We are a young company that fits rail lines into assembly halls, and our first customers are waiting for their carts. We need a battery driven rail transfer cart with a built-in lifting platform, to bring machine parts to the stations and raise them to fitting height.

1. Carry 2 t, either on the platform or on a flat deck beside it. The load's centre lies within 100 mm of the middle of either. The cart travels with the platform down.
2. Platform at least 1,250 x 800 mm. Flat deck at least 1,800 x 1,100 mm, at most 550 mm above rail top.
3. Platform top at most 800 mm above rail top when down and at least 2,200 mm when up. A full loaded lift takes 60 s at most.
4. Run on laid 15 kg/m rail with 1,435 mm between the heads. Only the wheels may reach below 40 mm above rail top.
5. Travel at 20 m/min or more, and start loaded on a 2 % slope.
6. At most 2,400 mm across the rails and 2,800 mm along them, with everything parked on it. Empty mass at most 2,000 kg, for our customers' cranes.
7. One charge lasts an 8 h shift: 30 loaded lifts and 600 m of travel. Service life: 75,000 loaded lifts.
8. Take orders from the plant computer or a radio remote, stop at marked stations and before obstacles, and have a stop button at each end.
9. Meet EN 1570-1. The load stays up if power or a hose fails, comes down without a battery, and can be secured for work underneath.
10. Batteries and fuses are reached with the cart on its rails, in dusty halls.
11. 30 carts a year, mid-priced. The first must ship within months, so no tooling that takes longer.
12. Our maker is a general steel fabricator with machining, foundry, forging, moulding, heat treatment, coating and electronics suppliers nearby.

The designer's answer:

**What the loads ask**

1. The platform lifts 19.6 kN of payload, 0.8 kN of table and about half of the arms' 4 kN, as they rise half as far on average: 22.4 kN.
2. I estimate the empty cart at 1,760 kg, so it weighs 36.9 kN loaded. A 2 % slope plus 2 % rolling resistance needs 36.9 x 0.04 = 1.48 kN of pull.

**Getting 1.4 m of rise out of a low cart**

3. A mast beside the platform would carry 2 t at 500 mm or more, 9.8 kN m on its guides, and stand over the deck. I choose a scissor.
4. A single scissor opening from 4.2 to 50 degrees needs arms of 1,400 / (0.766 - 0.073) = 2,020 mm, which would cut through the main beams above the wheels or, turned lengthwise, leave no room for the deck. Two stages of 1,280 mm arms fit between the main beams, 1,490 mm apart.
5. The folded lift is 358 mm high with its tracks. On the 470 mm deck it would reach 828 mm, over the limit of 800. It therefore stands in a well, with its table at 705 mm.
6. The lift lies crosswise at one end. Lengthwise, its 1,490 mm well, 1,100 mm of deck and about 300 mm of hoods, props and looped lead would exceed 2,800 mm.

**Starting the lift from flat**

7. Folded, the table rises 2,553 mm per radian of the arms. With the rod's eye on the arm line, the cylinder would need 377 kN. Lugs hold the eye 116 mm above it, which gives a lever of 231 mm: 22.4 x 2,553 / 462 = 124 kN.
8. About a tenth for friction makes 137 kN, or 144 bar on a 110 mm bore. The relief valve opens at 190 bar, 181 kN, so a 125 % proof load still starts.
9. The stroke is 547 of 560 mm and takes 5.2 L. A 2.2 kW, 6 L/min power unit does it in 52 s.
10. The upper inner arms bend with about 9 kN m each at the thrust bar's front edge. A 90 x 50 tube with 10 mm walls would see 200 MPa and a solid bar sees 140, so these arms are solid S355. The lower outer arms, which take the barrel, are solid too. The other four are tubes.
11. The 80 mm cylinder shaft spans 562 mm: 68.5 kN x 253 mm / 50,300 mm3 = 345 MPa. It is 42CrMo4, bought quenched and tempered.
12. Most pivots are 35 mm pins in lined bronze bushes. The two that return the thrust have 40 mm pins and filament wound bushes rated for 140 MPa.
13. Arms that shear past each other stand 26 mm apart, where EN 1570-1 asks for 25.

**Grip on the rails**

14. The driven axle lies under the lift. The other axle would carry only 6.9 kN with the platform loaded, and at a friction of 0.15 it would pull 1.03 kN, too little. The chosen axle carries 10 kN empty and about 29 with the platform loaded. Its worst loaded case is a load on the deck: 11.7 kN, or 1.76 kN of pull.
15. A 1.1 kW motor gives 7 N m x 57 x 0.92, or about 365 N m, where 1.48 kN on a 150 mm radius needs 222. Wheel speed is 1,500 / 57 = 26.3 rpm, or 24.8 m/min.
16. The controller's 100 A limit allows 630 N m. Each floating shaft normally takes half. If one wheel slips, the other shaft's key presses its coupling hub with 31.5 kN on 3 x 38 mm, 276 MPa for a moment.
17. The worst wheel carries 16.4 kN. Each wheel runs between two 22210 spherical roller bearings, which forgive a welded frame. Shims level the wheels, and jack screws square the axles by 2 mm either way.

**A frame that passes the load straight down**

18. Two S235 box beams flank the well. Four lifting plates welded to them take the crane's hooks. Cross bearers lie directly under the lift's tracks and pass the load to the wheel bearers.
19. Channels of 120 x 55 x 6 carry the 8 mm deck. One alone takes 2 t at mid-span with about 160 MPa.

**Power, wiring and stops**

20. A shift takes 30 x 130 A x 52 s = 56 Ah for lifting, 23 Ah for travel and about 16 Ah for controls. Two 12 V, 200 Ah batteries in series hold twice that.
21. Batteries, fuses, controller and power unit sit on a tray behind a bolted cover at the deck end, and slide out rearward.
22. The main 24 V cables are 35 mm2. Control cables cross the main beam and run through rubber grommets. The hose follows the barrel, so that it swings with it.
23. Stop buttons, a lost radio link or an unparked charging plug drop the contactor, pump, lowering valve and brake through a safety relay, past the PLC.
24. A check valve and a normally closed valve hold the load, and a velocity fuse sits in the cylinder port. A pull knob on the rear skirt lowers the platform without power. Two props, set on the tracks by long handles, secure it.

**Making 30 a year**

- Plates are laser or plasma cut, beams and arms sawn, then welded. This needs jigs and a few small tools, which are quick to get.
- Wheels (120 a year) and bearing housings (240) are sand cast, as patterns are quick to make. They are designed to draw, and get stock where they are machined.
- Pins, bosses, rollers and axles are turned. Running faces are ground.
- Housing pads are finished before welding, so the frame never goes on a mill.
- Cabinet and doors are folded sheet, powder coated.
- Bought: motor, reducer, couplings, bearings, cylinder, power unit, batteries, switchgear.

**Order of assembly and service**

1. Weld the frame upside down on its deck, then paint it.
2. Fit the end sensors and switches.
3. Build the lift from the bottom up, lower it into the well and bolt it from below.
4. Bolt up the drive and wheelsets, then level and square them.
5. Fit the cabinet, slide in the wired tray, then the batteries. Wire, fill, bleed and test.
6. For service, prop the lift. With its hose, strap and rod pin off, the cylinder lifts out.

**Check against the brief**

The model does not have the changes named below yet: it still has the shallower table beams, and lacks the guides that hold the table down and the pressure switch against overload.

- 2 t on the deck: met by calculation. On the platform: not met yet. With the load 100 mm off the middle and spread over 700 mm, one table beam sees 13 kN x 231 mm / 8,650 mm3 = 347 MPa of its 355, without help from the plate on it; a more compact load relies on that help. A 125 % proof load would bring 434 MPa, so the beams must be deeper before release. Then to be tested.
- Platform 1,400 x 920 mm; deck 2,000 x 1,245 mm at 470 mm: met.
- Platform 705 mm down, about 2,480 mm up, 52 s: met. The deeper beams will raise it, as the folded arms lie close below them; 95 mm is free for that.
- Rail fit: met, with 5.5 mm of flange play each side. Lowest parts 50 mm above rail top: met.
- 24.8 m/min: met. Slope: met by calculation at a friction of 0.15, but a load on the deck leaves less than 0.28 kN for acceleration, so the controller must ramp gently; to be tested on dusty rails.
- Size 2,164 x about 2,495 mm over steps, props and looped lead: met. Mass 1,760 kg: met as an estimate, to be weighed.
- Shift on one charge: about 95 of 200 Ah; to be tested.
- 75,000 lifts: to be tested. The weakest welds of the arms are estimated at about 140,000, but those of the table beams have no estimate yet, and off-centre loads stress them highly. The deeper beams need one before the test.
- Remote and plant control, station stops, obstacle stops: fitted; stopping distances to be tested. Stop buttons at both ends: met.
- EN 1570-1: finger gap met; the rest to be assessed. Holding, emergency lowering and props: provided; to be tested.
- Tipping table: not solved yet. The rollers are not captive. About 80 kg x 638 / 62 = 820 kg on the table's very edge at the hinged end tips it, so loads must not land there first. Guides must hold the table down on its top rollers before release; how they clear the folded arms has to be worked out.
- Overload: not solved yet. The relief valve limits the cylinder's thrust, but about 2.7 t would still leave the bottom. Before release, a pressure switch must stop the pump just above the pressure measured as the rated load starts, about 144 bar, except in the proof test.
- Access on the rails: met. Dust: sealed bearings and cabinet; to be tested.
- Price: not costed. Delivery within months: to be confirmed with the foundry.

Trade-offs I accept:

- The 630 N m peak is 5 % over the reducer's 600 N m rating; its supplier must accept it.
- The lift reports only its end positions.

design.py (build123d, millimetres) builds the pieces and their assembly, and ends with product, the parts list, where each made piece names the folder of its shop programs. Its other words: bodies: what moves as one, the first standing still; joins: how the copies of a body hold; joints: a tree, each at 0 in the pose drawn; stops: copies that meet at the end of a range; loops: pins that close a linkage; couples: gears, screws, belts and cables; followers: pushed along until they touch; rolls: how it runs on the floor; cables: drawn only; order: each copy with the way it comes from, and how far; show: about six seconds of the product at work; along: threaded on before the wire is fixed; carries: the load of its use; yearly: how many are made in a year; spec: the ratings, loads, sizes and flows of such a product; drives: what moves each axis; tools: tool points with their payload; unit: two parts of one bought reducer or screw. Part 1 of 5:

FILE: design.py
"""Battery driven rail transfer cart for 2 t, with a two stage hydraulic scissor lift in a well at one end."""

import math

from build123d import *


# ---------------------------------------------------------------- body
CART_W, CART_L, DECK_Z = 2000, 2200, 490
DECK_T, END_T, SIDE_T = 8, 6, 6  # a 22 mm button clamps 6 of panel at most
UNDER_DECK = DECK_Z - DECK_T
EDGE_BREAK = 0.4  # on plates, the cut edges that a hand meets are ground off at 45 degrees; small pieces are tumbled
DECK_LIP, DECK_RIM_W = 8, 20  # the deck overhangs the skirts, and runs on in front of the well as a narrow rim
SKIRT_X, SKIRT_Y = CART_W / 2 - DECK_LIP, CART_L / 2 - DECK_LIP
INSIDE_Y, INSIDE_X = SKIRT_Y - END_T, SKIRT_X - SIDE_T
WELL_X, WELL_BACK = 745, -145
END_LOW, END_ARCH_Z, END_ARCH_X, END_ARCH_R = 70, 207, (500, 272), 35
SIDE_LOW, SIDE_ARCH_Z, SIDE_ARCH_Y, SIDE_ARCH_R = 85, 217, (1010, 890, 545, 490), 55
WINDOW_Y, WINDOW_L, WINDOW_Z = 668, 225, (350, 445)
WINDOWS = [(side * WINDOW_Y, sum(WINDOW_Z) / 2) for side in (-1, 1)]
LIFTING_T, LIFTING_EYE_D, LIFTING_EYE = 12, 25, (SKIRT_X - 37, 403)
STEP_Y, STEP_OUT, STEP_Z, STEP_T, STEP_R = (440, 675), 90, 270, 5, 8
STOP_AT, BUTTON_HOLE = (868, 443), 22.5  # IEC 60947-5-1 mounting hole for 22 mm buttons
GRILLE_AT, GRILLE_RINGS, GRILLE_SLOT, GRILLE_BRIDGE = (875, 312), (23, 43), 8, 10
SOUNDER_PITCH, SOUNDER_PAD = 120, (24, 22, 6)
HOOD_W, HOOD_H, HOOD_OUT, HOOD_TOP, HOOD_T = 62, 54, 70, 479, 2
HOOD_PLATE, HOOD_SCREWS, SENSOR_Z, SENSOR_HOLE = (88, 56), (76, 38), 453, 16.5

# ---------------------------------------------------------------- rear skirt, x as seen from behind
BAY_X, BAY_TOP, BAY_LAP, BAY_COVER_T = 615, 385, 24, 3
BAY_BOLTS = [(side * x, z) for side in (-1, 1) for x, z in ((BAY_X + BAY_LAP / 2, 100), (BAY_X + BAY_LAP / 2, 330), (300, BAY_TOP + BAY_LAP / 2))]
SERVICE_Z = 446
ISOLATOR_AT, ISOLATOR_HOLE, ISOLATOR_PITCH = (-120, SERVICE_Z), 60, 76
ISOLATOR_STUDS = {"battery": (18, 0), "drive": (-18, 0), "charge": (0, -18)}
KNOB_AT, KNOB_HOLE, KNOB_NECK, AERIAL_AT, AERIAL_NECK = (-230, SERVICE_Z), 12.5, 30, (230, SERVICE_Z), 22
VENT, VENT_X = (80, 10), [side * (340 + 100 * k) for side in (-1, 1) for k in range(4)]

# ---------------------------------------------------------------- frame under the deck
BEAM_Z, BEAM_W, WEB_T, FLANGE_W, FLANGE_T = 362, 100, 6, 115, 8
WEB_Z = BEAM_Z + FLANGE_T
CHANNEL = (UNDER_DECK - BEAM_Z, 55, 6)
DECK_BEAM_Y = (240, 530, 830)
BEARER, BEARER_R, TUBE_CAP_T = (60, 100, 5), 8, 4
BEARER_Z = BEAM_Z - BEARER[1]
FLOOR_T = 5
FLOOR_Z = BEAM_Z + FLOOR_T
WAY_D, WAY_X, WAY_Z = 40, 250, 400  # cable ways in the deck beams
GAS_WAY_D, GAS_WAY_X, GAS_WAY_Z = 30, range(-625, 626, 250), 459  # charging gas passes these to the vents in the rear skirt
WEB_WAY_Y, WEB_WAY_Z, WEB_SLOT_AT, WEB_SLOT = 1015, 425, (80, 390), (310, 28)
FLOOR_WAY_D = 30
FRAME_HOLE = 15  # for M12, wide enough for the scatter of the welded frame
PAD_W, PAD_T = 60, 20
PAD_Z = BEARER_Z - PAD_T
HANGER_W, HANGER_DROP, HANGER_B, HANGER_T = 120, 45, 25, 3
HANGER_X, MOTOR_HANGER_X, AISLE_X = -320, 345, 150

# ---------------------------------------------------------------- wheelsets for 15 kg/m rail at 1435 inner gauge
WHEEL_X, WHEEL_Y = 737, 700
DRIVE_Y = -WHEEL_Y  # the driven and braked axle lies under the lift, where it carries three quarters of the loaded cart
TREAD_D, FLANGE_D, TREAD_W, WHEEL_FLANGE_W = 300, 340, 70, 20
HUB_D, HUB_L, RIM_D, WHEEL_WEB, WHEEL_BORE = 110, 110, 240, 30, 60
AXLE_Z = FLANGE_D / 2
WHEEL_KEY, SHAFT_KEY = (18, 11, 90, 7), (12, 8, 50, 5)  # DIN 6885 A: width, height, length, depth in the shaft
WHEEL_KEYWAY = 34.4
BEARING_BORE, BEARING_D, BEARING_W = 50, 90, 23  # 22210
SEAL, COVER_SEAL = (58, 80, 8), (45, 62, 8)  # DIN 3760
HOUSING_AT, HOUSING_W, HOUSING_R, HOUSING_LIP, HOUSING_SEAT = 63, 60, 65, (62, 6), 20
SHIM_T = 2  # picked from 0.5 to 4 when the wheels are levelled
CENTRE_H = PAD_Z - SHIM_T - AXLE_Z
FOOT_L, FOOT_T, FOOT_PITCH, FOOT_HOLE, SPOT_D = 220, 22, 176, 20, 36  # the holes let a housing shift 2 each way
HOUSING_PAD_L, PAD_SHOULDER, PAD_SEAT = 264, 20, FOOT_L + 6
NIPPLE_AT, NIPPLE_SPOT = (2 - HOUSING_R, 0, HOUSING_SEAT + BEARING_W / 2), 14
COVER_D, COVER_T, COVER_PCD, COVER_SPIGOT, COVER_RECESS = 124, 10, 107, 16.8, 8
BEARER_X = [WHEEL_X + side * (HOUSING_AT + HOUSING_W / 2) for side in (-1, 1)]
SHOULDER = HOUSING_AT + HOUSING_SEAT
JOURNAL_END = SHOULDER + BEARING_W + 2
SHAFT_D, COUPLING_BORE, SEAT_L, COUPLING_WEB = 45, 40, 60, 4
SHAFT_SEAT, WHEEL_SEAT, BEARING_SEAT = COUPLING_BORE + 0.03, WHEEL_BORE + 0.08, BEARING_BORE + 0.03  # p6, t6 and n6
AXLE_END, AXLE_COLLAR = 207, 70
OUTPUT_END = 160
DRIVE_SHAFT_L = WHEEL_X - AXLE_END - OUTPUT_END - 2 * COUPLING_WEB
RATIO, INPUT_Y, REDUCER_W, REDUCER_FOOT_T = 57, 140, 170, 18
REDUCER_BOLTS = [(x, y) for x in (-105, 105) for y in (-100, 245)]
DRIVE_PLATE_W, DRIVE_PLATE_T = 260, 20
MOTOR_PCD, MOTOR_FLANGE_T, MOTOR_STACK = 138, 12, 150
MOTOR_L = MOTOR_STACK + 85
BRAKE_END, ENCODER_END = MOTOR_L + 55, MOTOR_L + 95
PHASE_GLAND_Z, BRAKE_GLAND_Z, ENCODER_GLAND_Z = MOTOR_L - 36, BRAKE_END - 15, ENCODER_END - 15

# ---------------------------------------------------------------- scissor lift
LIFT_Y, BASE_PIVOT_Z, RAISED_ANGLE = -630, 433, 50
ARM_PITCH, ARM, ARM_R, ARM_OVER = 1280, (50, 90, 10), 10, 38
HALF = ARM_PITCH / 2
ARM_L = ARM_PITCH + 2 * (ARM_OVER - TUBE_CAP_T)
REST_PAD = (50, 20, 3)  # folded, each upper arm lies on two of these, over the end pivots of the arm under it
FOLDED_ANGLE = math.degrees(math.asin((ARM[1] + REST_PAD[2]) / HALF)) / 2
FOLDED_RISE = ARM_PITCH * math.sin(math.radians(FOLDED_ANGLE))
PIVOT_X = HALF * math.cos(math.radians(FOLDED_ANGLE))
TOP_PIVOT_Z = BASE_PIVOT_Z + 2 * FOLDED_RISE
INNER_Y, FINGER_GAP = 230, 26  # EN 1570-1 asks for 25 between arms that shear past each other
OUTER_Y = INNER_Y + ARM[0] + FINGER_GAP
INNER_GAP, OUTER_GAP = 2 * INNER_Y - ARM[0], 2 * OUTER_Y - ARM[0]
BOSS_D, BOSS_HEAD_D, BOSS_CROWN_D, BOSS_HEAD, BOSS_RIM, CLEVIS_BOSS_L = 50, 64, 54, 11, 2, 58
WASHER_T, SIDE_PLAY = 3, 0.8  # play beside each thrust washer, for the scatter of the frames that are welded in a jig
BOSS_GAP = WASHER_T + SIDE_PLAY
BOSS_NOSE = (FINGER_GAP - BOSS_GAP) / 2
BOSS_L, MIDDLE_L = ARM[0] + BOSS_HEAD + BOSS_NOSE, ARM[0] + 2 * BOSS_NOSE
PIN_D, BUSH_D, SHORT_BUSH, LONG_BUSH = 35, 39, 30, 50  # ISO 3547 wrapped bushes
PIN_PLAY, END_FLOAT, CAP_D, CAP_T, PIN_THREAD = 0.04, 0.8, 44, 10, 20
PIN_HEXAGON = (16, 6)  # on each pin's head, to hold it while its screw is turned
SNUG_D, SNUG_L, SNUG_OUT, SNUG_Z = 5, 12, 3, 6  # a spring pin in a notch keeps a pin from turning in its lugs
ROD_PIN_D, ROD_CAP_D = 40, 50
MIDDLE_PIN_D, MIDDLE_BUSH_D = ROD_PIN_D, 44
MIDDLE_SHANK_D = BOSS_D + 0.06  # t6 in a honed H7 hole, so that the shank bears on the arm
ROLLER_D, ROLLER_W, ROLLER_RECESS = 72, 60, 56
LUG_PLAY = 0.2  # lugs are bored loose, and welded in pairs on a mandrel
LUG_T, LUG_R, LUG_GAP, LUG_BORE, BASE_LUG_FOOT = 12, 40, 60, PIN_D + LUG_PLAY, 110
ARM_PIN_L, MIDDLE_PIN_L = [2 * length + BOSS_GAP + END_FLOAT for length in (BOSS_L, MIDDLE_L)]
ROLLER_PIN_L = BOSS_L + WASHER_T + LONG_BUSH + END_FLOAT
CLEVIS_PIN_L = LUG_GAP + 2 * LUG_T + END_FLOAT
CROSS_TUBE, CROSS_TUBE_R, CROSS_TUBE_AT = (60, 40, 4), 6, (85 - HALF, HALF - 170)
ROUND_BAR_D, ROUND_BAR_AT = 55, HALF - 110
SPIGOT_D, SPIGOT_L, ROOT_FACE = 20, 10, 1.5  # of the round bar
THRUST_BAR, THRUST_BAR_AT, WELD_BEVEL = (80, 80), HALF - 210, 20  # its section at the rod lugs
THRUST_WAIST, THRUST_END, THRUST_END_L, THRUST_BLEND = 65, (-110, 20), 45, 30  # its ends are wider, and cranked toward the rod's eye
ROD_EYE_AT, ROD_LUG_T, ROD_LUG_R, ROD_LUG_GAP = (HALF - 365, 116), 15, ARM[1] / 2, 62
ROD_PIN_L, ROD_LUG_BORE = ROD_LUG_GAP + 2 * ROD_LUG_T + END_FLOAT, ROD_PIN_D + LUG_PLAY
ROD_LUG_BEVEL, ROD_LUG_FIT = 6, 0.8  # round its slot for the thrust bar
CYL_SHAFT_AT, CYL_SHAFT_D = 85 - HALF, 80
CYL_NECK_D, CYL_NECK_AT, CYL_TAPER, CYL_NECK_R = 64, INNER_GAP / 2 - 20, 16, 25  # the shaft is waisted under the inner arms
CYL_SEAT_D, CYL_STUB_L, CYL_ROOT_GAP = 30, 30, 0.5  # the stub only locates the shaft
CYL_STUB_D, CYL_ROOT_D, CYL_SHOULDER = CYL_SEAT_D - 0.1, CYL_SEAT_D + 2 * ROOT_FACE, OUTER_GAP / 2 - CYL_ROOT_GAP
CYL_SHAFT_L, CYL_SEAT_L = OUTER_GAP + 2 * CYL_STUB_L, CYL_STUB_L + 1
STRAP_W, STRAP_T, STRAP_R, COLLAR_D, COLLAR_W = 110, 4, CYL_SHAFT_D / 2 + 0.1, 94, 12
STRAP_LEG, STRAP_BOLTS = 78, [(62, -35), (62, 35)]
CYL_BORE, CYL_D, ROD_D, CYL_PORT = 110, 125, 60, (104, 72)
CYL_STROKE, DEAD_STROKE = 560, 5  # the piston stays off the bottom when the lift is folded
ELBOW, RELIEF_BAR = (24, 0, 18), 190  # with a tenth for friction, the rated load needs 144 bar at the start of the lift, and the 125 % proof load 175
PUMP_CM3, PUMP_FLOW, PUMP_END = 2.5, 6, -128  # a turn, L/min, and the end of its body
TRACK_Y = OUTER_Y + ARM[0] / 2 + BOSS_HEAD + WASHER_T + ROLLER_W / 2
TRACK = (ROLLER_W, BASE_PIVOT_Z - ROLLER_D / 2 - FLOOR_Z)
BASE_X, BASE_T, BASE_BOLTS = 725, 20, (705, 310)
BASE_Y = TRACK_Y - TRACK[0] / 2
PIVOT_PLATE_X, PIVOT_WINDOW, ROLLER_PLATE_X, ROLLER_NOTCH = 550, (595, 690), -610, (-690, 270)
REST_X, REST_HOLE = -650, 24  # folded, the lower inner arms lie on two rest screws
CROSS_BEARER_Y = [LIFT_Y + TRACK_Y, LIFT_Y - TRACK_Y, -LIFT_Y - TRACK_Y]
HANGERS = [(HANGER_X, 0), (HANGER_X, 1), (MOTOR_HANGER_X, 0), (AISLE_X, 2)]  # x, cross bearer
TABLE_L, TABLE_W, TABLE_T, RIM, RIM_R = 1400, 920, 3, (40, 40, 3), 3
TOP_TRACK, TOP_TRACK_L, TOP_TRACK_INSET = (60, 25, 4), 595, 5
TABLE_BEAM, RIB_X = (LUG_GAP, RIM[1], 4), (-410, -170, 50, 390, 535)  # folded, the rod's eye lies between the third and fourth rib
RIM_Z = TOP_PIVOT_Z + ROLLER_D / 2 + TOP_TRACK[1]
TABLE_Z = RIM_Z + RIM[1] + TABLE_T
TREAD_PITCH, TREAD_COUNT, TREAD = 42, (33, 22), (20, 3, 1.5)  # checker pattern: length and width of a bar's top, height
SWITCH_BRACKET_W, SWITCH_BRACKET_T, SWITCH_FOOT, SWITCH_SCREWS = 70, 3, 30, (40, 19)

LOWER_INNER, LOWER_OUTER, UPPER_INNER, UPPER_OUTER = [
    Pos(0, LIFT_Y, BASE_PIVOT_Z + stage * FOLDED_RISE) * Rot(0, tilt * FOLDED_ANGLE, 0) for stage in (0.5, 1.5) for tilt in (1, -1)
]
BASE_EYE = (LOWER_OUTER * Pos(CYL_SHAFT_AT, 0, 0)).position
ROD_EYE = (UPPER_INNER * Pos(ROD_EYE_AT[0], 0, ROD_EYE_AT[1])).position
CYL_CLOSED, CYL_WAY = (ROD_EYE - BASE_EYE).length, (ROD_EYE - BASE_EYE).normalized()
CYLINDER = Plane(BASE_EYE, x_dir=CYL_WAY, z_dir=CYL_WAY.cross(Vector(0, 1, 0))).location
LONG_LEVER, SHORT_LEVER = HALF - CYL_SHAFT_AT, math.hypot(HALF - ROD_EYE_AT[0], ROD_EYE_AT[1])
EYE_ANGLE = math.asin(ROD_EYE_AT[1] / SHORT_LEVER)
OPEN_ANGLE = math.radians(2 * RAISED_ANGLE) + EYE_ANGLE
STROKE = round(math.sqrt(LONG_LEVER**2 + SHORT_LEVER**2 - 2 * LONG_LEVER * SHORT_LEVER * math.cos(OPEN_ANGLE)) - CYL_CLOSED)
RAISED_ROLLER_X = round(PIVOT_X - ARM_PITCH * math.cos(math.radians(RAISED_ANGLE)))
SWITCH_AT = [(RAISED_ROLLER_X, LIFT_Y + TRACK_Y + TRACK[0] / 2 + 18), (160, LIFT_Y + INNER_GAP / 2 - 13)]
FLOOR_WAYS = [(RAISED_ROLLER_X - 55, -166), (160, -495), (0, -1054), (385, LIFT_Y + CYL_PORT[1] + ELBOW[2])]
PLUG_AT, PLUG, PLUG_MOUTH, HOLSTER_T, HOLSTER_RIM = (450, -1062, 450), (40, 18, 50), (32, 10, 10), 5, 9
SOCKET, SOCKET_PITCH = (80, 26, 52), 66

# ---------------------------------------------------------------- service props
PROP, PROP_R, PROP_SLACK, PROP_ACCESS = (40, 60, 3), 6, 15, 24
PROP_L = WELL_X + RAISED_ROLLER_X - ROLLER_D / 2 - PROP_SLACK - 2 * TUBE_CAP_T
SADDLE_W, SADDLE_H, SADDLE_L, SADDLE_T = TRACK[0] + 12, 25, 200, 3
HANDLE_D, HANDLE_AT, HANDLE_RISE, HANDLE_L, HANDLE_R = 16, 40 - PROP_L / 2, 80, 240, 32
PROP_PAD, PROP_AT = (120, 40, (SADDLE_W - PROP[0]) / 2), [(-280, 160), (280, 160)]

# ---------------------------------------------------------------- power tray: batteries, an aisle of switchgear, power unit
TRAY_Y, TRAY_W, TRAY_Z, TRAY_T, TRAY_X, TRAY_LIP = 790, 580, 110, 4, 540, 36
TRAY_PAD_X, TRAY_PAD_Z, TRAY_PLAY, TRAY_FOOT = 580, BEAM_Z - PAD_T, 2, (100, 8)
TRAY_FLANGE_Z = TRAY_PAD_Z - TRAY_PLAY
RUNNER, RUNNER_T, RUNNER_L = 50, 6, 2 * (INSIDE_Y - TRAY_Y)  # angle EN 10056
RUNNER_X, RUNNER_Z = BEARER_X[0] - BEARER[0] / 2, TRAY_FLANGE_Z - TRAY_T
TRAY_BOLT_Y, WELD_NUT = 245, (19, 9.5)  # DIN 928 M12
TRAY_BOLTS = [(side * TRAY_PAD_X, TRAY_BOLT_Y) for side in (-1, 1)]
TRAY_PAD_L = TRAY_Y + TRAY_BOLT_Y - WELD_NUT[0] / 2 - 1.5 - DECK_BEAM_Y[1]
TRAY_TOP, TIE_HOLE = TRAY_Z + TRAY_T, 11
TRAY_FLANGE_X, TRAY_LIP_X = TRAY_PAD_X + PAD_W / 2, TRAY_X - 4 * TRAY_T
BATTERY, BATTERY_X, BATTERY_GAP, POSTS, POST_D, POST_H = (522, 240, 220), -254, 16, (225, 75), 20, 24
BOOT_D, BOOT_WALL, SPOUT_Z, SPOUT_L, MINUS_TURN = 30, 3, 13, 24, -30
BATTERY_PITCH = BATTERY[1] + BATTERY_GAP
TIE_PITCH, TIE_Y, TIE_L, TIE_TOP, BATTERY_BAR, SPACER_L = 520, 150, 270, 254, (550, 40, 10), 400
SHOE_Y, SHOE_W, SHOE_T, SHOE_BOLT_Y = (220, 281), 544, 8, 240
SHOE_BOLTS = [(BATTERY_X + a * TIE_PITCH / 2, b * SHOE_BOLT_Y) for a in (-1, 1) for b in (-1, 1)]
TIE_RODS = [(BATTERY_X + a * TIE_PITCH / 2, TIE_Y) for a in (-1, 1)]
PUMP_AT, PUMP_BOLTS, PUMP_AXIS = (405, -140), 70, 101
TANK_X, TANK_W, TANK_Z, TANK_T = (-385, -85), 240, (6, 186), 2
CONTROLLER_AT, CONTROLLER_SCREWS = (AISLE_X, -30), (200, 110)
CONTACTOR_AT, CONTACTOR_SCREWS = (AISLE_X, 125), 110
FUSE_AT, FUSE_SCREWS = (AISLE_X, 225), 150
STATION_AT, STATION_NOSE = (90, -190), 37
SWITCHGEAR_SCREWS = [
    *[(CONTROLLER_AT[0] + a * CONTROLLER_SCREWS[0] / 2, CONTROLLER_AT[1] + b * CONTROLLER_SCREWS[1] / 2) for a in (-1, 1) for b in (-1, 1)],
    *[(CONTACTOR_AT[0] + a * CONTACTOR_SCREWS / 2, CONTACTOR_AT[1]) for a in (-1, 1)],
    *[(FUSE_AT[0] + a * FUSE_SCREWS / 2, FUSE_AT[1]) for a in (-1, 1)],
]

# ---------------------------------------------------------------- control cabinet: x along the cart's -y, y up, z out of the skirt
PANEL_Z, PANEL, MOUTH, CABINET_T = 278, (700, 296), (650, 246), 2
CABINET_DEPTH, SKIRT_OPENING, CABINET_STUDS = 124, (662, 266), (680, 130)
BACK = CABINET_T - CABINET_DEPTH
DOOR_T, DOOR_DEPTH, DOOR_END, DOOR_SEAM, DOOR_PIVOT = 1.5, 20, 321, -20, (313, -6)
PIVOT_WASHER = (4.3, 9, 0.8)  # each door stands on two; one more lies on it, and leaves its own thickness as play
DOOR_H, DOOR_IN = MOUTH[1] - 4 * PIVOT_WASHER[2], CABINET_T - DOOR_T
DOOR_LIP, DOOR_LIP_X, DOOR_HEEL = (22, 200), DOOR_SEAM - 5, (10, 8)
SEAL_FRAME_Z, SEAL_FRAME_EAR, SEAL_FRAME_SCREW, CAULK = CABINET_T - DOOR_DEPTH, 36, (250, -40), 3
SEAL_FRAME_L = MOUTH[0] - 2 * CAULK
DOOR_SEAL_W, DOORWAY_H, DOORWAY_R = 12, 208, 12
DOORWAYS = {"button": (DOOR_SEAL_W - DOOR_PIVOT[0], -50), "display": (-1, DOOR_PIVOT[0] - DOOR_SEAL_W)}
BUZZER_AT, RESET_AT, PANEL_STOP_AT = (-290, 60), (-222, 60), (-135, 60)
SELECTOR_AT = [(-265 + 85 * k, -11) for k in range(3)]
LATCH_AT, LATCH_STUDS, LATCH_HOLE = (10, 28), (-22, -56), 20.5
DISPLAY_AT, DISPLAY, DISPLAY_HOLE, DISPLAY_STUDS = (160, 8), (110, 82), (82, 62), 96
RAIL_Y, RAIL_L, RAIL_SCREWS = 22, 630, (-307, 0, 307)  # EN 60715 rail 35 x 7.5
ON_RAIL = {"breaker": -290, "safety": -256, "terminals": -80, "plc": 140, "radio": 236, "converter": 295}
BOARD_AT, BOARD, STANDOFF, STANDOFF_D = (150, -75), (150, 70, 1.6), 10, 4.2
BOARD_HOLES = [(x, y) for x in (-70, 0, 70) for y in (-30, 30)]
BOARD_POSTS = [(BOARD_AT[0] + x, BOARD_AT[1] + y) for x, y in BOARD_HOLES]
WAYS, WAY_PITCH, CONTROL_D, COAX_D = 16, 18, 6, 5  # of the terminal strip, and the cables that leave the cabinet
TERMINAL_Y = [(way - (WAYS - 1) / 2) * WAY_PITCH - ON_RAIL["terminals"] for way in range(WAYS)]  # along the cart
COAX_Y, CABLE_Z = TERMINAL_Y[0] + WAY_PITCH / 2, 383
CABLE_SLOT = (ON_RAIL["terminals"], CABLE_Z - PANEL_Z, 300, 18)
CLINCH = {4: (5.4, 7.9, 2), 6: (8.7, 11, 4)}  # self-clinching nuts: hole, body, height

LOW = (Align.CENTER, Align.CENTER, Align.MIN)
HIGH = (Align.CENTER, Align.CENTER, Align.MAX)
CUT = Mode.SUBTRACT
LOWER_FACE, UPPER_FACE, BOTH_FACES = (0,), (-1,), (0, -1)
X, Y, Z = Vector(1, 0, 0), Vector(0, 1, 0), Vector(0, 0, 1)


# ================================================================ features that many pieces share
def block(xs, ys, zs, mode=Mode.ADD):
    """A box between the given limits."""
    with Locations((xs[0], ys[0], zs[0])):
        Box(xs[1] - xs[0], ys[1] - ys[0], zs[1] - zs[0], align=Align.MIN, mode=mode)


def peg(d, start, way, length, mode=Mode.ADD):
    """A cylinder from a point along a direction."""
    with Locations(Plane(start, z_dir=way).location):
        Cylinder(d / 2, length, align=LOW, mode=mode)


def holes(d, *places):
    """Round holes in a sketch."""
    with Locations(*places):
        Circle(d / 2, mode=CUT)


def grid(pitch_x, pitch_y, centre=(0, 0)):
    """The corners of a rectangle, or the two ends of a line."""
    return sorted({(centre[0] + a * pitch_x / 2, centre[1] + b * pitch_y / 2) for a in (-1, 1) for b in (-1, 1)})


def circle_of(pcd):
    """Four places on a pitch circle, at 45 degrees to the axes."""
    return grid(pcd / math.sqrt(2), pcd / math.sqrt(2))


def outline(*corners):
    """A polygon; a third number at a corner is its radius."""
    area = sum(a[0] * b[1] - a[1] * b[0] for a, b in zip(corners, corners[1:] + corners[:1]))
    with BuildSketch() as shape:
        Polygon(*[c[:2] for c in corners[:: 1 if area > 0 else -1]], align=None)
        for x, y, radius in (c for c in corners if len(c) == 3):
            fillet(shape.vertices().sort_by_distance((x, y, 0))[0], radius)
    return shape.sketch


def both_sides(*half):
    """Corners and their mirror images about x = 0."""
    return (*half, *[(-c[0], *c[1:]) for c in reversed(half)])


def turned(profile, mode=Mode.ADD):
    """Revolves (diameter, z) points about Z."""
    revolve(Plane.XZ * outline(*[(p[0] / 2, *p[1:]) for p in profile]), Axis.Z, mode=mode)


def stepped(start, *steps, edge=1):
    """The profile of a shaft from z = start through steps (diameter, z of its end), with a lead-in on every outer corner."""
    points, before = [(0, start)], 0
    for d, end in (*steps, (0, None)):
        rise = abs(d - before) / 2
        lead = edge if rise > edge + 0.1 else rise
        corner = [(before, start), (d - 2 * lead, start), (d, start + lead)] if d > before else [(before, start - lead), (before - 2 * lead, start), (d, start)]
        points += [p for p in corner if math.dist(p, points[-1]) > 1e-6]
        before, start = d, end
    return list(dict.fromkeys((round(d, 4), round(z, 4)) for d, z in points))


def bored(d, start, end, edge=0.5):
    """The profile of a through bore with a lead-in at both mouths."""
    return [(0, start), (d + 2 * edge, start), (d, start + edge), (d, end - edge), (d + 2 * edge, end), (0, end)]


def tapped(d, pitch, start, way, depth):
    """A blind tapped hole: the thread, and the tap drill's run-out and point."""
    core, drilled = round(d - pitch + 0.01, 1), depth + 3 * pitch
    profile = outline((0, 0), (d / 2, 0), (d / 2, depth), (core / 2, depth), (core / 2, drilled), (0, drilled + 0.3 * core))
    frame = Plane(start, z_dir=way)
    revolve(frame.location * (Plane.XZ * profile), Axis(start, way), mode=CUT)


def keyway(key, seat_d, z):
    """A closed keyseat on the +x side of a shaft along Z."""
    with BuildSketch(Plane.YZ.offset(seat_d / 2 - key[3])) as slot:
        with Locations((0, z)):
            SlotOverall(key[2], key[0], rotation=90)
    extrude(slot.sketch, key[1], mode=CUT)


def box_section(size, radius):
    w, h, wall = size
    with BuildSketch() as section:
        RectangleRounded(w, h, radius)
        if radius > wall:
            RectangleRounded(w - 2 * wall, h - 2 * wall, radius - wall, mode=CUT)
        else:
            Rectangle(w - 2 * wall, h - 2 * wall, mode=CUT)
    return section.sketch


def u_section(width, height, t):
    """Sheet bent to a U that stands on y = 0; the inside radius is one thickness."""
    x = width / 2
    return outline(*both_sides((x - t, t, t), (x - t, height), (x, height), (x, 0, 2 * t)))


def box_tube(size, radius, length):
    with BuildPart() as tube:
        extrude(box_section(size, radius), length / 2, both=True)
    return tube.part


def plain_plate(length, width, t):
    with BuildPart() as plate:
        with BuildSketch():
            Rectangle(length, width)
        extrude(amount=t)
    return plate.part


def handled(face, openings):
    """The outline of a face, and its openings within 50 of these places."""
    return [face.outer_wire(), *[wire for wire in face.inner_wires() if any(math.dist(tuple(wire.bounding_box().center())[:2], at) < 50 for at in openings)]]


def dressed_plate(flat, t, openings=(), faces=BOTH_FACES):
    """A plate with the edges broken round its outline, and round the openings at these places."""
    with BuildPart() as plate:
        extrude(flat, t)
        chamfer([edge for k in faces for wire in handled(plate.faces().sort_by(Axis.Z)[k], openings) for edge in wire.edges()], EDGE_BREAK)
    return plate.part


def break_along(edges):
    """Breaks straight edges of a bent piece, as far as its bends."""
    for edge in edges:
        with BuildSketch(Plane(edge @ 0, z_dir=edge % 0)) as corner:
            RegularPolygon(EDGE_BREAK, 4)
        extrude(corner.sketch, edge.length, mode=CUT)


def ring(bore, outside, width):
    with BuildPart() as part:
        Cylinder(outside / 2, width, align=LOW)
        Hole(bore / 2)
    return part.part


# ================================================================ deck and skirts
def make_deck_plate():
    # The deck is butt welded from three plates and a bar, as a sheet is 1500 wide
    return dressed_plate(Rectangle(CART_W, CART_L / 2 - WELL_BACK), DECK_T)


def make_deck_strip():
    return dressed_plate(Rectangle(CART_W / 2 - WELL_X, CART_L / 2 + WELL_BACK), DECK_T)


def make_deck_rim():
    return dressed_plate(Rectangle(2 * WELL_X, DECK_RIM_W), DECK_T)


def grille():
    """Two rings of four slots round a centre hole."""
    with BuildSketch() as slots:
        for radius in GRILLE_RINGS:
            gap = math.degrees((GRILLE_BRIDGE + GRILLE_SLOT) / radius)
            for quarter in range(4):
                SlotArc(Edge.make_circle(radius, start_angle=90 * quarter + gap / 2, end_angle=90 * quarter + 90 - gap / 2), GRILLE_SLOT)
        Circle(GRILLE_SLOT / 2)
    return slots.sketch


ISOLATOR_SCREWS = grid(ISOLATOR_PITCH, 0, ISOLATOR_AT)


def end_outline(*opening):
    """An end skirt over the given opening, with its grille and the holes for stop button, sensor and hood."""
    shape, slots = outline(*both_sides(*opening, (CART_W / 2, END_LOW), (CART_W / 2, UNDER_DECK))), grille()
    with BuildSketch() as flat:
        add(shape)
        with Locations(GRILLE_AT):
            add(slots, mode=CUT)
        holes(BUTTON_HOLE, STOP_AT)
        holes(SENSOR_HOLE, (0, SENSOR_Z))
        holes(4, *grid(*HOOD_SCREWS, (0, SENSOR_Z)))
    return flat.sketch


def make_end_skirt():
    flat = end_outline((END_ARCH_X[1], END_ARCH_Z, END_ARCH_R), (END_ARCH_X[0], END_LOW, END_ARCH_R))
    return dressed_plate(flat, END_T, [GRILLE_AT])


def make_rear_skirt():
    """A battery, or the whole power tray, slides out through its opening; notches under the deck vent the bay"""
    shape = end_outline((BAY_X, BAY_TOP, 20), (BAY_X, END_LOW))
    with BuildSketch() as flat:
        add(shape)
        with Locations(*[(x, UNDER_DECK) for x in VENT_X]):
            RectangleRounded(VENT[0], 2 * VENT[1], 4, mode=CUT)
        holes(ISOLATOR_HOLE, ISOLATOR_AT)
        holes(KNOB_HOLE, KNOB_AT)
        holes(SENSOR_HOLE, AERIAL_AT)
        holes(5, *ISOLATOR_SCREWS)
        holes(8, *BAY_BOLTS)
    return dressed_plate(flat.sketch, END_T, [GRILLE_AT])


def make_bay_cover():
    """Behind it lie the batteries, the fuses, the contactor, and the oil tank's filler and level glass"""
    low = TRAY_TOP - TRAY_LIP
    with BuildSketch() as flat:
        with Locations((0, low)):
            RectangleRounded(2 * (BAY_X + BAY_LAP), BAY_TOP + BAY_LAP - low, 10, align=(Align.CENTER, Align.MIN))
        holes(9, *BAY_BOLTS)
    return dressed_plate(flat.sketch, BAY_COVER_T)


def side_skirt(with_panel):
    """Over the wheels the skirt is arched; on the panel side it comes down again between them."""
    low = [(SIDE_ARCH_Y[3], SIDE_LOW, SIDE_ARCH_R), (SIDE_ARCH_Y[2], SIDE_ARCH_Z, SIDE_ARCH_R)] if with_panel else []
    shape = outline(*both_sides(*low, (SIDE_ARCH_Y[1], SIDE_ARCH_Z, SIDE_ARCH_R), (SIDE_ARCH_Y[0], SIDE_LOW, SIDE_ARCH_R), (INSIDE_Y, SIDE_LOW), (INSIDE_Y, UNDER_DECK)))
    with BuildSketch() as flat:
        add(shape)
        with Locations(*WINDOWS):
            RectangleRounded(WINDOW_L, WINDOW_Z[1] - WINDOW_Z[0], 5, mode=CUT)
        if with_panel:
            with Locations((0, PANEL_Z)):
                RectangleRounded(*SKIRT_OPENING, 3, mode=CUT)
            holes(6, *grid(*CABINET_STUDS, (0, PANEL_Z)))
    return dressed_plate(flat.sketch, SIDE_T, WINDOWS)


def make_panel_skirt():
    return side_skirt(True)


def make_plain_skirt():
    return side_skirt(False)


def make_lifting_plate():
    """Takes the crane hook; its tongue stands in the middle of a window."""
    web, flange, low, high = WELL_X + BEAM_W, WELL_X + FLANGE_W, WINDOW_Z[0] + 0.5, WINDOW_Z[1] - 0.5
    shape = outline((web, WEB_Z), (flange, WEB_Z), (flange, low), (SKIRT_X, low), (SKIRT_X, high), (INSIDE_X, high), (INSIDE_X, UNDER_DECK), (web, UNDER_DECK))
    with BuildPart() as plate:
        with BuildSketch():
            add(shape)
            holes(LIFTING_EYE_D, LIFTING_EYE)
        extrude(amount=LIFTING_T)
    return plate.part


def make_step_plate():
    half = (STEP_Y[1] - STEP_Y[0]) / 2
    with BuildPart() as plate:
        extrude(outline((0, -half), (STEP_OUT, -half, STEP_R), (STEP_OUT, half, STEP_R), (0, half)), STEP_T)
    return plate.part


def make_step_gusset():
    with BuildPart() as gusset:
        extrude(outline((0, 0), (0, SIDE_ARCH_Z + STEP_T - STEP_Z), (STEP_OUT - STEP_R, -STEP_T), (STEP_OUT - STEP_R, 0)), STEP_T)
    return gusset.part


def make_sounder_pad():
    """Welded behind the grille, one for each ear of the sounder"""
    with BuildPart() as pad:
        Box(*SOUNDER_PAD, align=LOW)
        Hole(5 / 2)
    return pad.part


def make_hood():
    with BuildPart() as hood:
        extrude(u_section(HOOD_W, HOOD_H, HOOD_T), HOOD_OUT - HOOD_T)
    return hood.part


def make_hood_plate():
    with BuildPart() as plate:
        with BuildSketch():
            RectangleRounded(*HOOD_PLATE, 2)
            holes(SENSOR_HOLE, (0, 0))
            holes(4.5, *grid(*HOOD_SCREWS))
        extrude(amount=HOOD_T)
    return plate.part


# ================================================================ frame
def web(outer):
    """A web of a main box beam. Cables cross through the slot, and leave the outer web by the holes at its ends."""
    with BuildPart() as plate:
        with BuildSketch():
            Rectangle(2 * INSIDE_Y, UNDER_DECK - WEB_Z, align=(Align.CENTER, Align.MIN))
            with Locations((WEB_SLOT_AT[0], WEB_SLOT_AT[1] - WEB_Z)):
                SlotOverall(*WEB_SLOT, mode=CUT)
            if outer:
                holes(WAY_D, *grid(2 * WEB_WAY_Y, 0, (0, WEB_WAY_Z - WEB_Z)))
        extrude(amount=WEB_T)
    return plate.part


def make_inner_web():
    return web(False)


def make_outer_web():
    return web(True)


def make_beam_flange():
    return dressed_plate(Rectangle(FLANGE_W, 2 * INSIDE_Y), FLANGE_T)


BEAM_HOLES = [(d, z - BEAM_Z - CHANNEL[0] / 2, x) for d, z, places in ((WAY_D, WAY_Z, (-WAY_X, WAY_X)), (GAS_WAY_D, GAS_WAY_Z, GAS_WAY_X)) for x in places]


def channel(ways):
    w, h, wall = CHANNEL
    with BuildPart() as beam:
        with BuildSketch():
            Rectangle(w, h, align=(Align.CENTER, Align.MIN))
            with Locations((0, wall)):
                Rectangle(w - 2 * wall, h, align=(Align.CENTER, Align.MIN), mode=CUT)
        extrude(amount=WELL_X, both=True)
        for d, across, along in ways:
            peg(d, (across, 0, along), Y, wall, CUT)
    return beam.part


def make_well_wall():
    return channel([])


def make_deck_beam():
    return channel(BEAM_HOLES)


CROSS_BEARER_L = 2 * (WELL_X + FLANGE_W - 2 * TUBE_CAP_T)
WHEEL_BEARER_L = 2 * TRACK_Y - BEARER[0]


def make_cross_bearer():
    return box_tube(BEARER, BEARER_R, CROSS_BEARER_L)


def tube_cap(size, radius):
    with BuildPart() as cap:
        with BuildSketch():
            RectangleRounded(*size[:2], radius)
        extrude(amount=TUBE_CAP_T)
    return cap.part


def make_bearer_cap():
    return tube_cap(BEARER, BEARER_R)


def make_wheel_bearer():
    return box_tube(BEARER, BEARER_R, WHEEL_BEARER_L)


JACK_Z, JACK_L = PAD_T + PAD_SHOULDER / 2, 20


def make_housing_pad():
    """Welded on finished. A jack screw in each shoulder sets the axle square, and then stops the housing's foot."""
    with BuildPart() as pad:
        Box(HOUSING_PAD_L, PAD_W, PAD_T + PAD_SHOULDER, align=LOW)
        with Locations((0, 0, PAD_T)):
            Box(PAD_SEAT, PAD_W, PAD_SHOULDER, align=LOW, mode=CUT)
        with GridLocations(FOOT_PITCH, 0, 2, 1):
            Hole(16 / 2)
        peg(10, (-HOUSING_PAD_L / 2, 0, JACK_Z), X, HOUSING_PAD_L, CUT)
    return pad.part


def make_housing_shim():
    """Slotted, so that it slides in past the slackened bolts."""
    with BuildPart() as shim:
        with BuildSketch():
            RectangleRounded(FOOT_L, PAD_W, 3)
            with Locations(*grid(FOOT_PITCH, 0, (0, PAD_W / 2))):
                SlotCenterToCenter(PAD_W, 17, rotation=90, mode=CUT)
        extrude(amount=SHIM_T)
    return shim.part


def make_tray_pad():
    """Lies just over the tray's flange, and keeps the half drawn tray from tipping; its end stops the nut on that flange."""
    with BuildPart() as pad:
        Box(TRAY_PAD_L, PAD_W, PAD_T, align=LOW)
    return pad.part


RUNNER_HOLES = [(RUNNER_X - TRAY_PAD_X, 0, end * TRAY_BOLT_Y) for end in (-1, 1)]


def make_tray_runner():
    """Welded to a wheel bearer by its lower edge. The tray's flange slides on it; with a hole at each end, it fits either side."""
    with BuildPart() as runner:
        extrude(outline((0, 0), (RUNNER, 0), (RUNNER, RUNNER_T), (RUNNER_T, RUNNER_T), (RUNNER_T, RUNNER), (0, RUNNER)), RUNNER_L / 2, both=True)
        for place in RUNNER_HOLES:
            peg(FRAME_HOLE, place, Y, RUNNER_T, CUT)
    return runner.part


DRIVE_PLATE_Y = [LIFT_Y + end * WHEEL_BEARER_L / 2 - DRIVE_Y for end in (-1, 1)]


def make_drive_plate():
    with BuildSketch() as flat:
        with Locations((0, sum(DRIVE_PLATE_Y) / 2)):
            Rectangle(DRIVE_PLATE_W, WHEEL_BEARER_L)
        holes(12, *REDUCER_BOLTS)
    return dressed_plate(flat.sketch, DRIVE_PLATE_T, faces=LOWER_FACE)


SWITCH_FEET = [(x + a * SWITCH_SCREWS[0] / 2, y + way * SWITCH_SCREWS[1]) for (x, y), way in zip(SWITCH_AT, (1, -1)) for a in (-1, 1)]
LIFT_BOLTS = grid(2 * BASE_BOLTS[0], 2 * BASE_BOLTS[1], (0, LIFT_Y))


def make_well_floor():
    with BuildPart() as floor:
        with BuildSketch():
            with Locations((0, WELL_BACK)):
                Rectangle(2 * WELL_X, INSIDE_Y + WELL_BACK, align=(Align.CENTER, Align.MAX))
            holes(FLOOR_WAY_D, *FLOOR_WAYS)
            holes(FRAME_HOLE, *LIFT_BOLTS)
            holes(REST_HOLE, *grid(0, 2 * INNER_Y, (REST_X, LIFT_Y)))
            holes(5, *SWITCH_FEET)
        extrude(amount=FLOOR_T)
    return floor.part


SOCKET_SCREWS = grid(SOCKET_PITCH, 0)


def make_plug_holster():
    """Welded inside the end skirt. The charging plug hangs in it mouth down, in the parking socket, and is drawn out by its lead."""
    x, y, back = SOCKET[0] / 2 + 2, PLUG[1] / 2 + HOLSTER_RIM, -INSIDE_Y - PLUG_AT[1]
    shape = outline(*both_sides((x, back), (x, y, 5)))
    with BuildPart() as holster:
        with BuildSketch():
            add(shape)
            RectangleRounded(PLUG[0] + 2, PLUG[1] + 2, 3, mode=CUT)
            holes(4.5, *SOCKET_SCREWS)
        extrude(amount=HOLSTER_T)
    return holster.part


def make_cable_hanger():
    with BuildPart() as hanger:
        extrude(u_section(HANGER_W, HANGER_DROP, HANGER_T), HANGER_B)
    return hanger.part


TRAY_HOLES = [(11, grid(PUMP_BOLTS, 0, PUMP_AT)), (TIE_HOLE, TIE_RODS), (12.5, [STATION_AT])]
TRAY_NUTS = SWITCHGEAR_SCREWS + SHOE_BOLTS


def make_power_tray():
    """Slides on a flange at each side. Its lips are turned down, so that the batteries slide off it; on the floor, their feet keep the station switch clear."""
    t, top = TRAY_T, TRAY_FLANGE_Z - TRAY_Z
    hat = outline(*both_sides((TRAY_X - t, t, t), (TRAY_X - t, top, 2 * t), (TRAY_FLANGE_X, top), (TRAY_FLANGE_X, top - t), (TRAY_X, top - t, t), (TRAY_X, 0, 2 * t)))
    with BuildPart() as tray:
        extrude(Plane.XZ * hat, TRAY_W / 2 - 2 * t, both=True)
        extrude(Plane((0, 0, t), x_dir=-Y, z_dir=X) * u_section(TRAY_W, TRAY_LIP, t), TRAY_LIP_X, both=True)
        with Locations(*[(x, y, t - TRAY_LIP) for x, y in grid(2 * TRAY_LIP_X - TRAY_FOOT[0], TRAY_W - t)]):
            Box(TRAY_FOOT[0], t, TRAY_FOOT[1], align=HIGH)
        cut_faces = [face for face in tray.faces().filter_by(GeomType.PLANE) if any(abs(edge.length - t) < 0.01 for edge in face.edges())]
        break_along([edge for face in cut_faces for edge in face.edges().filter_by(GeomType.LINE) if edge.length > 3 * t])
        for d, places in (*TRAY_HOLES, (CLINCH[6][0], TRAY_NUTS), (WASHERS[12][0], TRAY_BOLTS)):
            with Locations(*places):
                Hole(d / 2)
    return tray.part


def make_battery_bar():
    """Of insulating laminate, as it passes over the posts on its way in."""
    with BuildPart() as bar:
        Box(*BATTERY_BAR, align=LOW)
        with GridLocations(TIE_PITCH, 0, 2, 1):
            Hole(TIE_HOLE / 2)
    return bar.part


def make_battery_spacer():
    return plain_plate(BATTERY_GAP - 1, SPACER_L, SHOE_T)

def make_battery_shoe():
    """Bolted to the tray round the ends of both batteries."""
    end, side = BATTERY[0] / 2 + 0.5, BATTERY[1] + BATTERY_GAP / 2 + 0.5
    shape = outline(*both_sides((side, end, 5), (side, SHOE_Y[0]), (SHOE_W / 2, SHOE_Y[0]), (SHOE_W / 2, SHOE_Y[1], 10)))
    with BuildPart() as shoe:
        with BuildSketch():
            add(shape)
            holes(6.6, *grid(TIE_PITCH, 0, (0, SHOE_BOLT_Y)))
        extrude(amount=SHOE_T)
    return shoe.part


# ================================================================ wheelsets and travel drive
RIM_W = TREAD_W + WHEEL_FLANGE_W
TREAD_FROM = WHEEL_FLANGE_W - RIM_W / 2


def wheel_pocket(side):
    """The cast hollow between hub and rim on one side of the web."""
    return [(HUB_D, side * (HUB_L / 2 + 5)), (HUB_D + 16, side * WHEEL_WEB / 2, 10), (RIM_D - 16, side * WHEEL_WEB / 2, 10), (RIM_D + 8, side * (HUB_L / 2 + 5))]


WHEEL_PROFILE = [
    (0, -HUB_L / 2), (RIM_D - 60, -HUB_L / 2), (RIM_D - 60, -RIM_W / 2), (FLANGE_D - 6, -RIM_W / 2), (FLANGE_D, 3 - RIM_W / 2), (FLANGE_D, TREAD_FROM - 7),
    (FLANGE_D - 8, TREAD_FROM - 3), (TREAD_D + 6, TREAD_FROM - 1), (TREAD_D, TREAD_FROM + 2), (TREAD_D, RIM_W / 2 - 3), (TREAD_D - 6, RIM_W / 2),
    (RIM_D - 60, RIM_W / 2), (RIM_D - 60, HUB_L / 2), (0, HUB_L / 2),
]


def make_wheel():
    with BuildPart() as wheel:
        turned(WHEEL_PROFILE)
        for side in (-1, 1):
            turned(wheel_pocket(side), CUT)
        turned(bored(WHEEL_BORE, -HUB_L / 2, HUB_L / 2, 1), CUT)
        block((0, WHEEL_KEYWAY), (-WHEEL_KEY[0] / 2, WHEEL_KEY[0] / 2), (-HUB_L / 2, HUB_L / 2), CUT)
    return wheel.part


# The wheel stands against a collar, and each bearing against the end of a seal land
AXLE_STEPS = [(BEARING_SEAT, -SHOULDER), (SEAL[0], -HUB_L / 2 - 6), (AXLE_COLLAR, -HUB_L / 2), (WHEEL_SEAT, HUB_L / 2), (SEAL[0], SHOULDER), (BEARING_SEAT, JOURNAL_END)]
IDLER_AXLE = stepped(-JOURNAL_END, *AXLE_STEPS)
DRIVEN_AXLE = stepped(-AXLE_END, (SHAFT_SEAT, SEAT_L - AXLE_END), (SHAFT_D, -JOURNAL_END), *AXLE_STEPS)
DRIVE_SHAFT = stepped(-DRIVE_SHAFT_L / 2, (SHAFT_SEAT, SEAT_L - DRIVE_SHAFT_L / 2), (SHAFT_D, DRIVE_SHAFT_L / 2 - SEAT_L), (SHAFT_SEAT, DRIVE_SHAFT_L / 2))
AXLE_KEY_AT, SHAFT_KEY_AT = SEAT_L / 2 - AXLE_END, (DRIVE_SHAFT_L - SEAT_L) / 2


def make_idler_axle():
    with BuildPart() as axle:
        turned(IDLER_AXLE)
    return axle.part


def make_driven_axle():
    with BuildPart() as axle:
        turned(DRIVEN_AXLE)
        keyway(WHEEL_KEY, WHEEL_BORE, 0)
        keyway(SHAFT_KEY, COUPLING_BORE, AXLE_KEY_AT)
    return axle.part


def make_drive_shaft():
    with BuildPart() as shaft:
        turned(DRIVE_SHAFT)
        for side in (-1, 1):
            keyway(SHAFT_KEY, COUPLING_BORE, side * SHAFT_KEY_AT)
    return shaft.part


def make_key(key, seat_d):
    with BuildPart() as part:
        with BuildSketch(Plane.YZ.offset(seat_d / 2 - key[3])):
            SlotOverall(key[2], key[0], rotation=90)
        extrude(amount=key[1])
    return part.part


CAST_STOCK, DRAFT = 3, 1.2


def housing_casting():
    """The housing as poured, with stock on its cover face and round its foot; it draws along the bore."""
    foot, end = CENTRE_H - FOOT_T - CAST_STOCK, FOOT_L / 2 + CAST_STOCK
    with BuildPart() as casting:
        with BuildSketch(Plane.XY.offset(HOUSING_W + CAST_STOCK)) as shape:
            Circle(HOUSING_R)
            Rectangle(foot, 2 * HOUSING_R, align=(Align.MIN, Align.CENTER))
            with Locations((foot, 0)):
                Rectangle(CENTRE_H + CAST_STOCK - foot, 2 * end, align=(Align.MIN, Align.CENTER))
            fillet([v for v in shape.vertices() if abs(v.X - foot) < 0.1 and abs(abs(v.Y) - HOUSING_R) < 0.1], 6)
        extrude(amount=-HOUSING_W - CAST_STOCK, taper=DRAFT)
    return casting.part


HOUSING_BORE = [(0, 0), (HOUSING_LIP[0], 0), HOUSING_LIP, (SEAL[1], HOUSING_LIP[1]), (SEAL[1], HOUSING_SEAT), (BEARING_D, HOUSING_SEAT), (BEARING_D, HOUSING_W - 1), (BEARING_D + 2, HOUSING_W), (0, HOUSING_W)]
COVER_THREAD = 18


def make_housing():
    casting = housing_casting()
    with BuildPart() as housing:
        add(casting)
        block((-HOUSING_R - 1, CENTRE_H), (-FOOT_L / 2, FOOT_L / 2), (0, HOUSING_W), Mode.INTERSECT)
        turned(HOUSING_BORE, CUT)
        for side in (-1, 1):
            seat = (CENTRE_H - FOOT_T, side * FOOT_PITCH / 2, HOUSING_W / 2)
            peg(FOOT_HOLE, seat, X, FOOT_T, CUT)
            peg(SPOT_D, seat, -X, 10, CUT)
        for x, y in circle_of(COVER_PCD):
            tapped(8, 1.25, (x, y, HOUSING_W), -Z, COVER_THREAD)
        peg(NIPPLE_SPOT, NIPPLE_AT, -X, 5, CUT)
        peg(6, NIPPLE_AT, X, HOUSING_R / 2, CUT)
    return housing.part


def make_grease_nipple():
    with BuildPart() as nipple:
        Box(9, 9, 11, align=LOW)
        shank(6, 6)
        peg(4.5, (0, 0, 7), X, 9)
        with Locations((10.5, 0, 7)):
            Sphere(6.5 / 2)
    return nipple.part


COVER_PROFILE = stepped(-COVER_SPIGOT, (BEARING_D - 0.05, 0), (COVER_D, COVER_T))
COVER_MOUTH = [(SEAL[1] + 1, -COVER_SPIGOT), (SEAL[1], 0.5 - COVER_SPIGOT), (SEAL[1], COVER_RECESS - COVER_SPIGOT)]
COVER_SEAL_AT = 4
BLIND_COVER_BORE = [*COVER_MOUTH, (0, COVER_RECESS - COVER_SPIGOT)]
OPEN_COVER_BORE = [*COVER_MOUTH, (COVER_SEAL[1] + 1, COVER_RECESS - COVER_SPIGOT), (COVER_SEAL[1], COVER_RECESS + 0.5 - COVER_SPIGOT), (COVER_SEAL[1], COVER_SEAL_AT), (SHAFT_D + 2, COVER_SEAL_AT), (SHAFT_D + 2, COVER_T)]


def cover(bore):
    with BuildPart() as part:
        turned(COVER_PROFILE)
        turned(list(dict.fromkeys([(0, -COVER_SPIGOT), *bore, (0, bore[-1][1])])), CUT)
        with Locations(*circle_of(COVER_PCD)):
            Hole(9 / 2)
    return part.part


def make_blind_cover():
    return cover(BLIND_COVER_BORE)


def make_open_cover():
    return cover(OPEN_COVER_BORE)


def make_bearing_outer():
    with BuildPart() as race:
        turned(stepped(0, (BEARING_D, BEARING_W), edge=1.1))
        with Locations((0, 0, BEARING_W / 2)):
            Sphere(40.5, mode=CUT)
    return race.part


def make_bearing_inner():
    """The inner ring with its two rows of rollers."""
    with BuildPart() as race:
        with Locations((0, 0, BEARING_W / 2)):
            Sphere(40.45)
            Cylinder(BEARING_D / 2, BEARING_W - 4, mode=Mode.INTERSECT)
        Cylinder(31, BEARING_W, align=LOW)
        turned(bored(BEARING_BORE, 0, BEARING_W, 1.1), CUT)
    return race.part


def make_seal(size):
    bore, outside, width = size
    with BuildPart() as seal:
        turned([(bore + 2, 0), (outside - 1, 0), (outside, 0.5), (outside, width), (outside - 4, width), (outside - 4, 2), (bore + 5, 2), (bore + 5, width - 1), (bore, width - 1), (bore, width - 3)])
    return seal.part


def make_coupling():
    # The geared half and the rigid half, which carries the floating shaft, are drawn as one piece
    reach = SEAT_L + COUPLING_WEB / 2
    with BuildPart() as coupling:
        turned(stepped(-reach, (60, -42), (83, -12), (115, 12), (83, 42), (60, reach)))
        with PolarLocations(49.5, 6):
            Cylinder(6, 38)
        for side in (-1, 1):
            mouth = sorted((side * COUPLING_WEB / 2, side * reach))
            peg(COUPLING_BORE, (0, 0, mouth[0]), Z, SEAT_L, CUT)
            block((0, COUPLING_BORE / 2 + 3.3), (-SHAFT_KEY[0] / 2, SHAFT_KEY[0] / 2), mouth, CUT)
    return coupling.part


REDUCER_FOOT_Z = BEAM_Z - DRIVE_PLATE_T - AXLE_Z
MOTOR_SCREWS = [(REDUCER_W / 2, INPUT_Y + y, z) for y, z in circle_of(MOTOR_PCD)]


def make_reducer_case():
    half = REDUCER_W / 2
    with BuildPart() as case:
        extrude(Plane.YZ * outline((-95, -95, 94), (INPUT_Y + 82, -82, 70), (INPUT_Y + 82, REDUCER_FOOT_Z), (-95, REDUCER_FOOT_Z)), half, both=True)
        block((-125, 125), (-120, 262), (REDUCER_FOOT_Z - REDUCER_FOOT_T, REDUCER_FOOT_Z))
        peg(90, (-98, 0, 0), X, 196)
        for d, y in ((172, 0), (114, INPUT_Y)):
            peg(d, (-60, y, 0), X, 120, CUT)
        peg(SHAFT_D + 0.06, (-98, 0, 0), X, 196, CUT)
        peg(35.06, (-75, INPUT_Y, 0), X, half + 75, CUT)
        peg(110, (half, INPUT_Y, 0), -X, 4, CUT)
        with Locations(*REDUCER_BOLTS):
            Hole(13.5 / 2)
        for place in MOTOR_SCREWS:
            peg(8, place, -X, 18, CUT)
    return case.part


def make_reducer_output():
    # The three gear stages are drawn as two blanks
    with BuildPart() as shaft:
        turned(stepped(-OUTPUT_END, (SHAFT_SEAT, SEAT_L - OUTPUT_END), (SHAFT_D, -59.9), (60, -25), (168, 25), (60, 59.9), (SHAFT_D, OUTPUT_END - SEAT_L), (SHAFT_SEAT, OUTPUT_END)))
        for side in (-1, 1):
            keyway(SHAFT_KEY, COUPLING_BORE, side * (OUTPUT_END - SEAT_L / 2))
    return shaft.part


def make_reducer_input():
    with BuildPart() as shaft:
        turned(stepped(-74, (35, -59.9), (45, -22), (111, 22), (45, 59.9), (35, 80)))
        peg(19, (0, 0, 80), -Z, 40, CUT)
        block((0, 12.3), (-3, 3), (40, 80), CUT)
    return shaft.part


def make_motor_case():
    with BuildPart() as case:
        turned(stepped(-3.5, (109.95, 0), (160, MOTOR_FLANGE_T), (108, MOTOR_L)))
        with Locations((0, 0, 25)):
            with PolarLocations(54, 12):
                Box(12, 3, MOTOR_L - 35, align=LOW)
        block((50, 95), (-28, 28), (MOTOR_L - 85, MOTOR_L - 15))
        peg(22, (95, 0, PHASE_GLAND_Z), X, 14)
        peg(71, (0, 0, 30), Z, MOTOR_STACK + 40, CUT)
        Hole(20.06 / 2)
        with Locations(*circle_of(MOTOR_PCD)):
            Hole(9 / 2)
    return case.part


def make_motor_rotor():
    with BuildPart() as rotor:
        turned(stepped(-42, (19, -4), (20, 30.1), (30, 50), (69, 50 + MOTOR_STACK), (30, MOTOR_L - 15.1), (20, BRAKE_END - 5), (10, BRAKE_END + 25), edge=0.5))
        block((0, 12), (-3, 3), (-39, -9))
    return rotor.part


def make_motor_brake():
    with BuildPart() as brake:
        turned(stepped(MOTOR_L, (112, MOTOR_L + 12), (100, MOTOR_L + 20), (112, BRAKE_END)))
        peg(12, (52, 0, BRAKE_GLAND_Z), X, 14)
        Hole(20.5 / 2)
    return brake.part


def make_motor_encoder():
    with BuildPart() as encoder:
        turned(stepped(BRAKE_END, (58, ENCODER_END), edge=2))
        peg(12, (26, 0, ENCODER_GLAND_Z), X, 14)
        peg(10.2, (0, 0, BRAKE_END), Z, 27, CUT)
    return encoder.part


# ================================================================ scissor
def boss_holes():
    for x in (-HALF, 0, HALF):
        peg(BOSS_D, (x, -ARM[0] / 2, 0), Y, ARM[0], CUT)


def make_arm():
    with BuildPart() as arm:
        extrude(Plane.YZ * box_section(ARM, ARM_R), ARM_L / 2, both=True)
        boss_holes()
    return arm.part


def solid_arm():
    with BuildSketch(Plane.YZ) as section:
        RectangleRounded(*ARM[:2], ARM_R)
    bar = extrude(section.sketch, HALF + ARM_OVER, both=True)
    chamfer(bar.edges().filter_by(Axis.X, reverse=True), EDGE_BREAK)
    boss_holes()


def blind_seat(d, x, depth):
    """Drilled into the inner face of a solid arm."""
    peg(d, (x, -ARM[0] / 2, 0), Y, depth, CUT)
    with Locations(Plane((x, depth - ARM[0] / 2, 0), z_dir=Y).location):
        Cone(d / 2, 0, 0.3 * d, align=LOW, mode=CUT)


def make_thrust_arm():
    """An upper inner arm takes the rod's thrust, 124 kN on the pair as the loaded lift starts, and so is solid"""
    with BuildPart() as arm:
        solid_arm()
        blind_seat(SPIGOT_D, ROUND_BAR_AT, SPIGOT_L + 1)
    return arm.part


def make_cylinder_arm():
    """A lower outer arm takes the barrel's thrust; it is solid, and the cylinder shaft is welded into its blind seat"""
    with BuildPart() as arm:
        solid_arm()
        blind_seat(CYL_SEAT_D, CYL_SHAFT_AT, CYL_SEAT_L)
    return arm.part


def make_arm_cap():
    return tube_cap(ARM, ARM_R)


def make_rest_pad():
    """With the pressure off, the load goes down through the pads to the base pivots, rest screws and rollers"""
    return plain_plate(*REST_PAD)
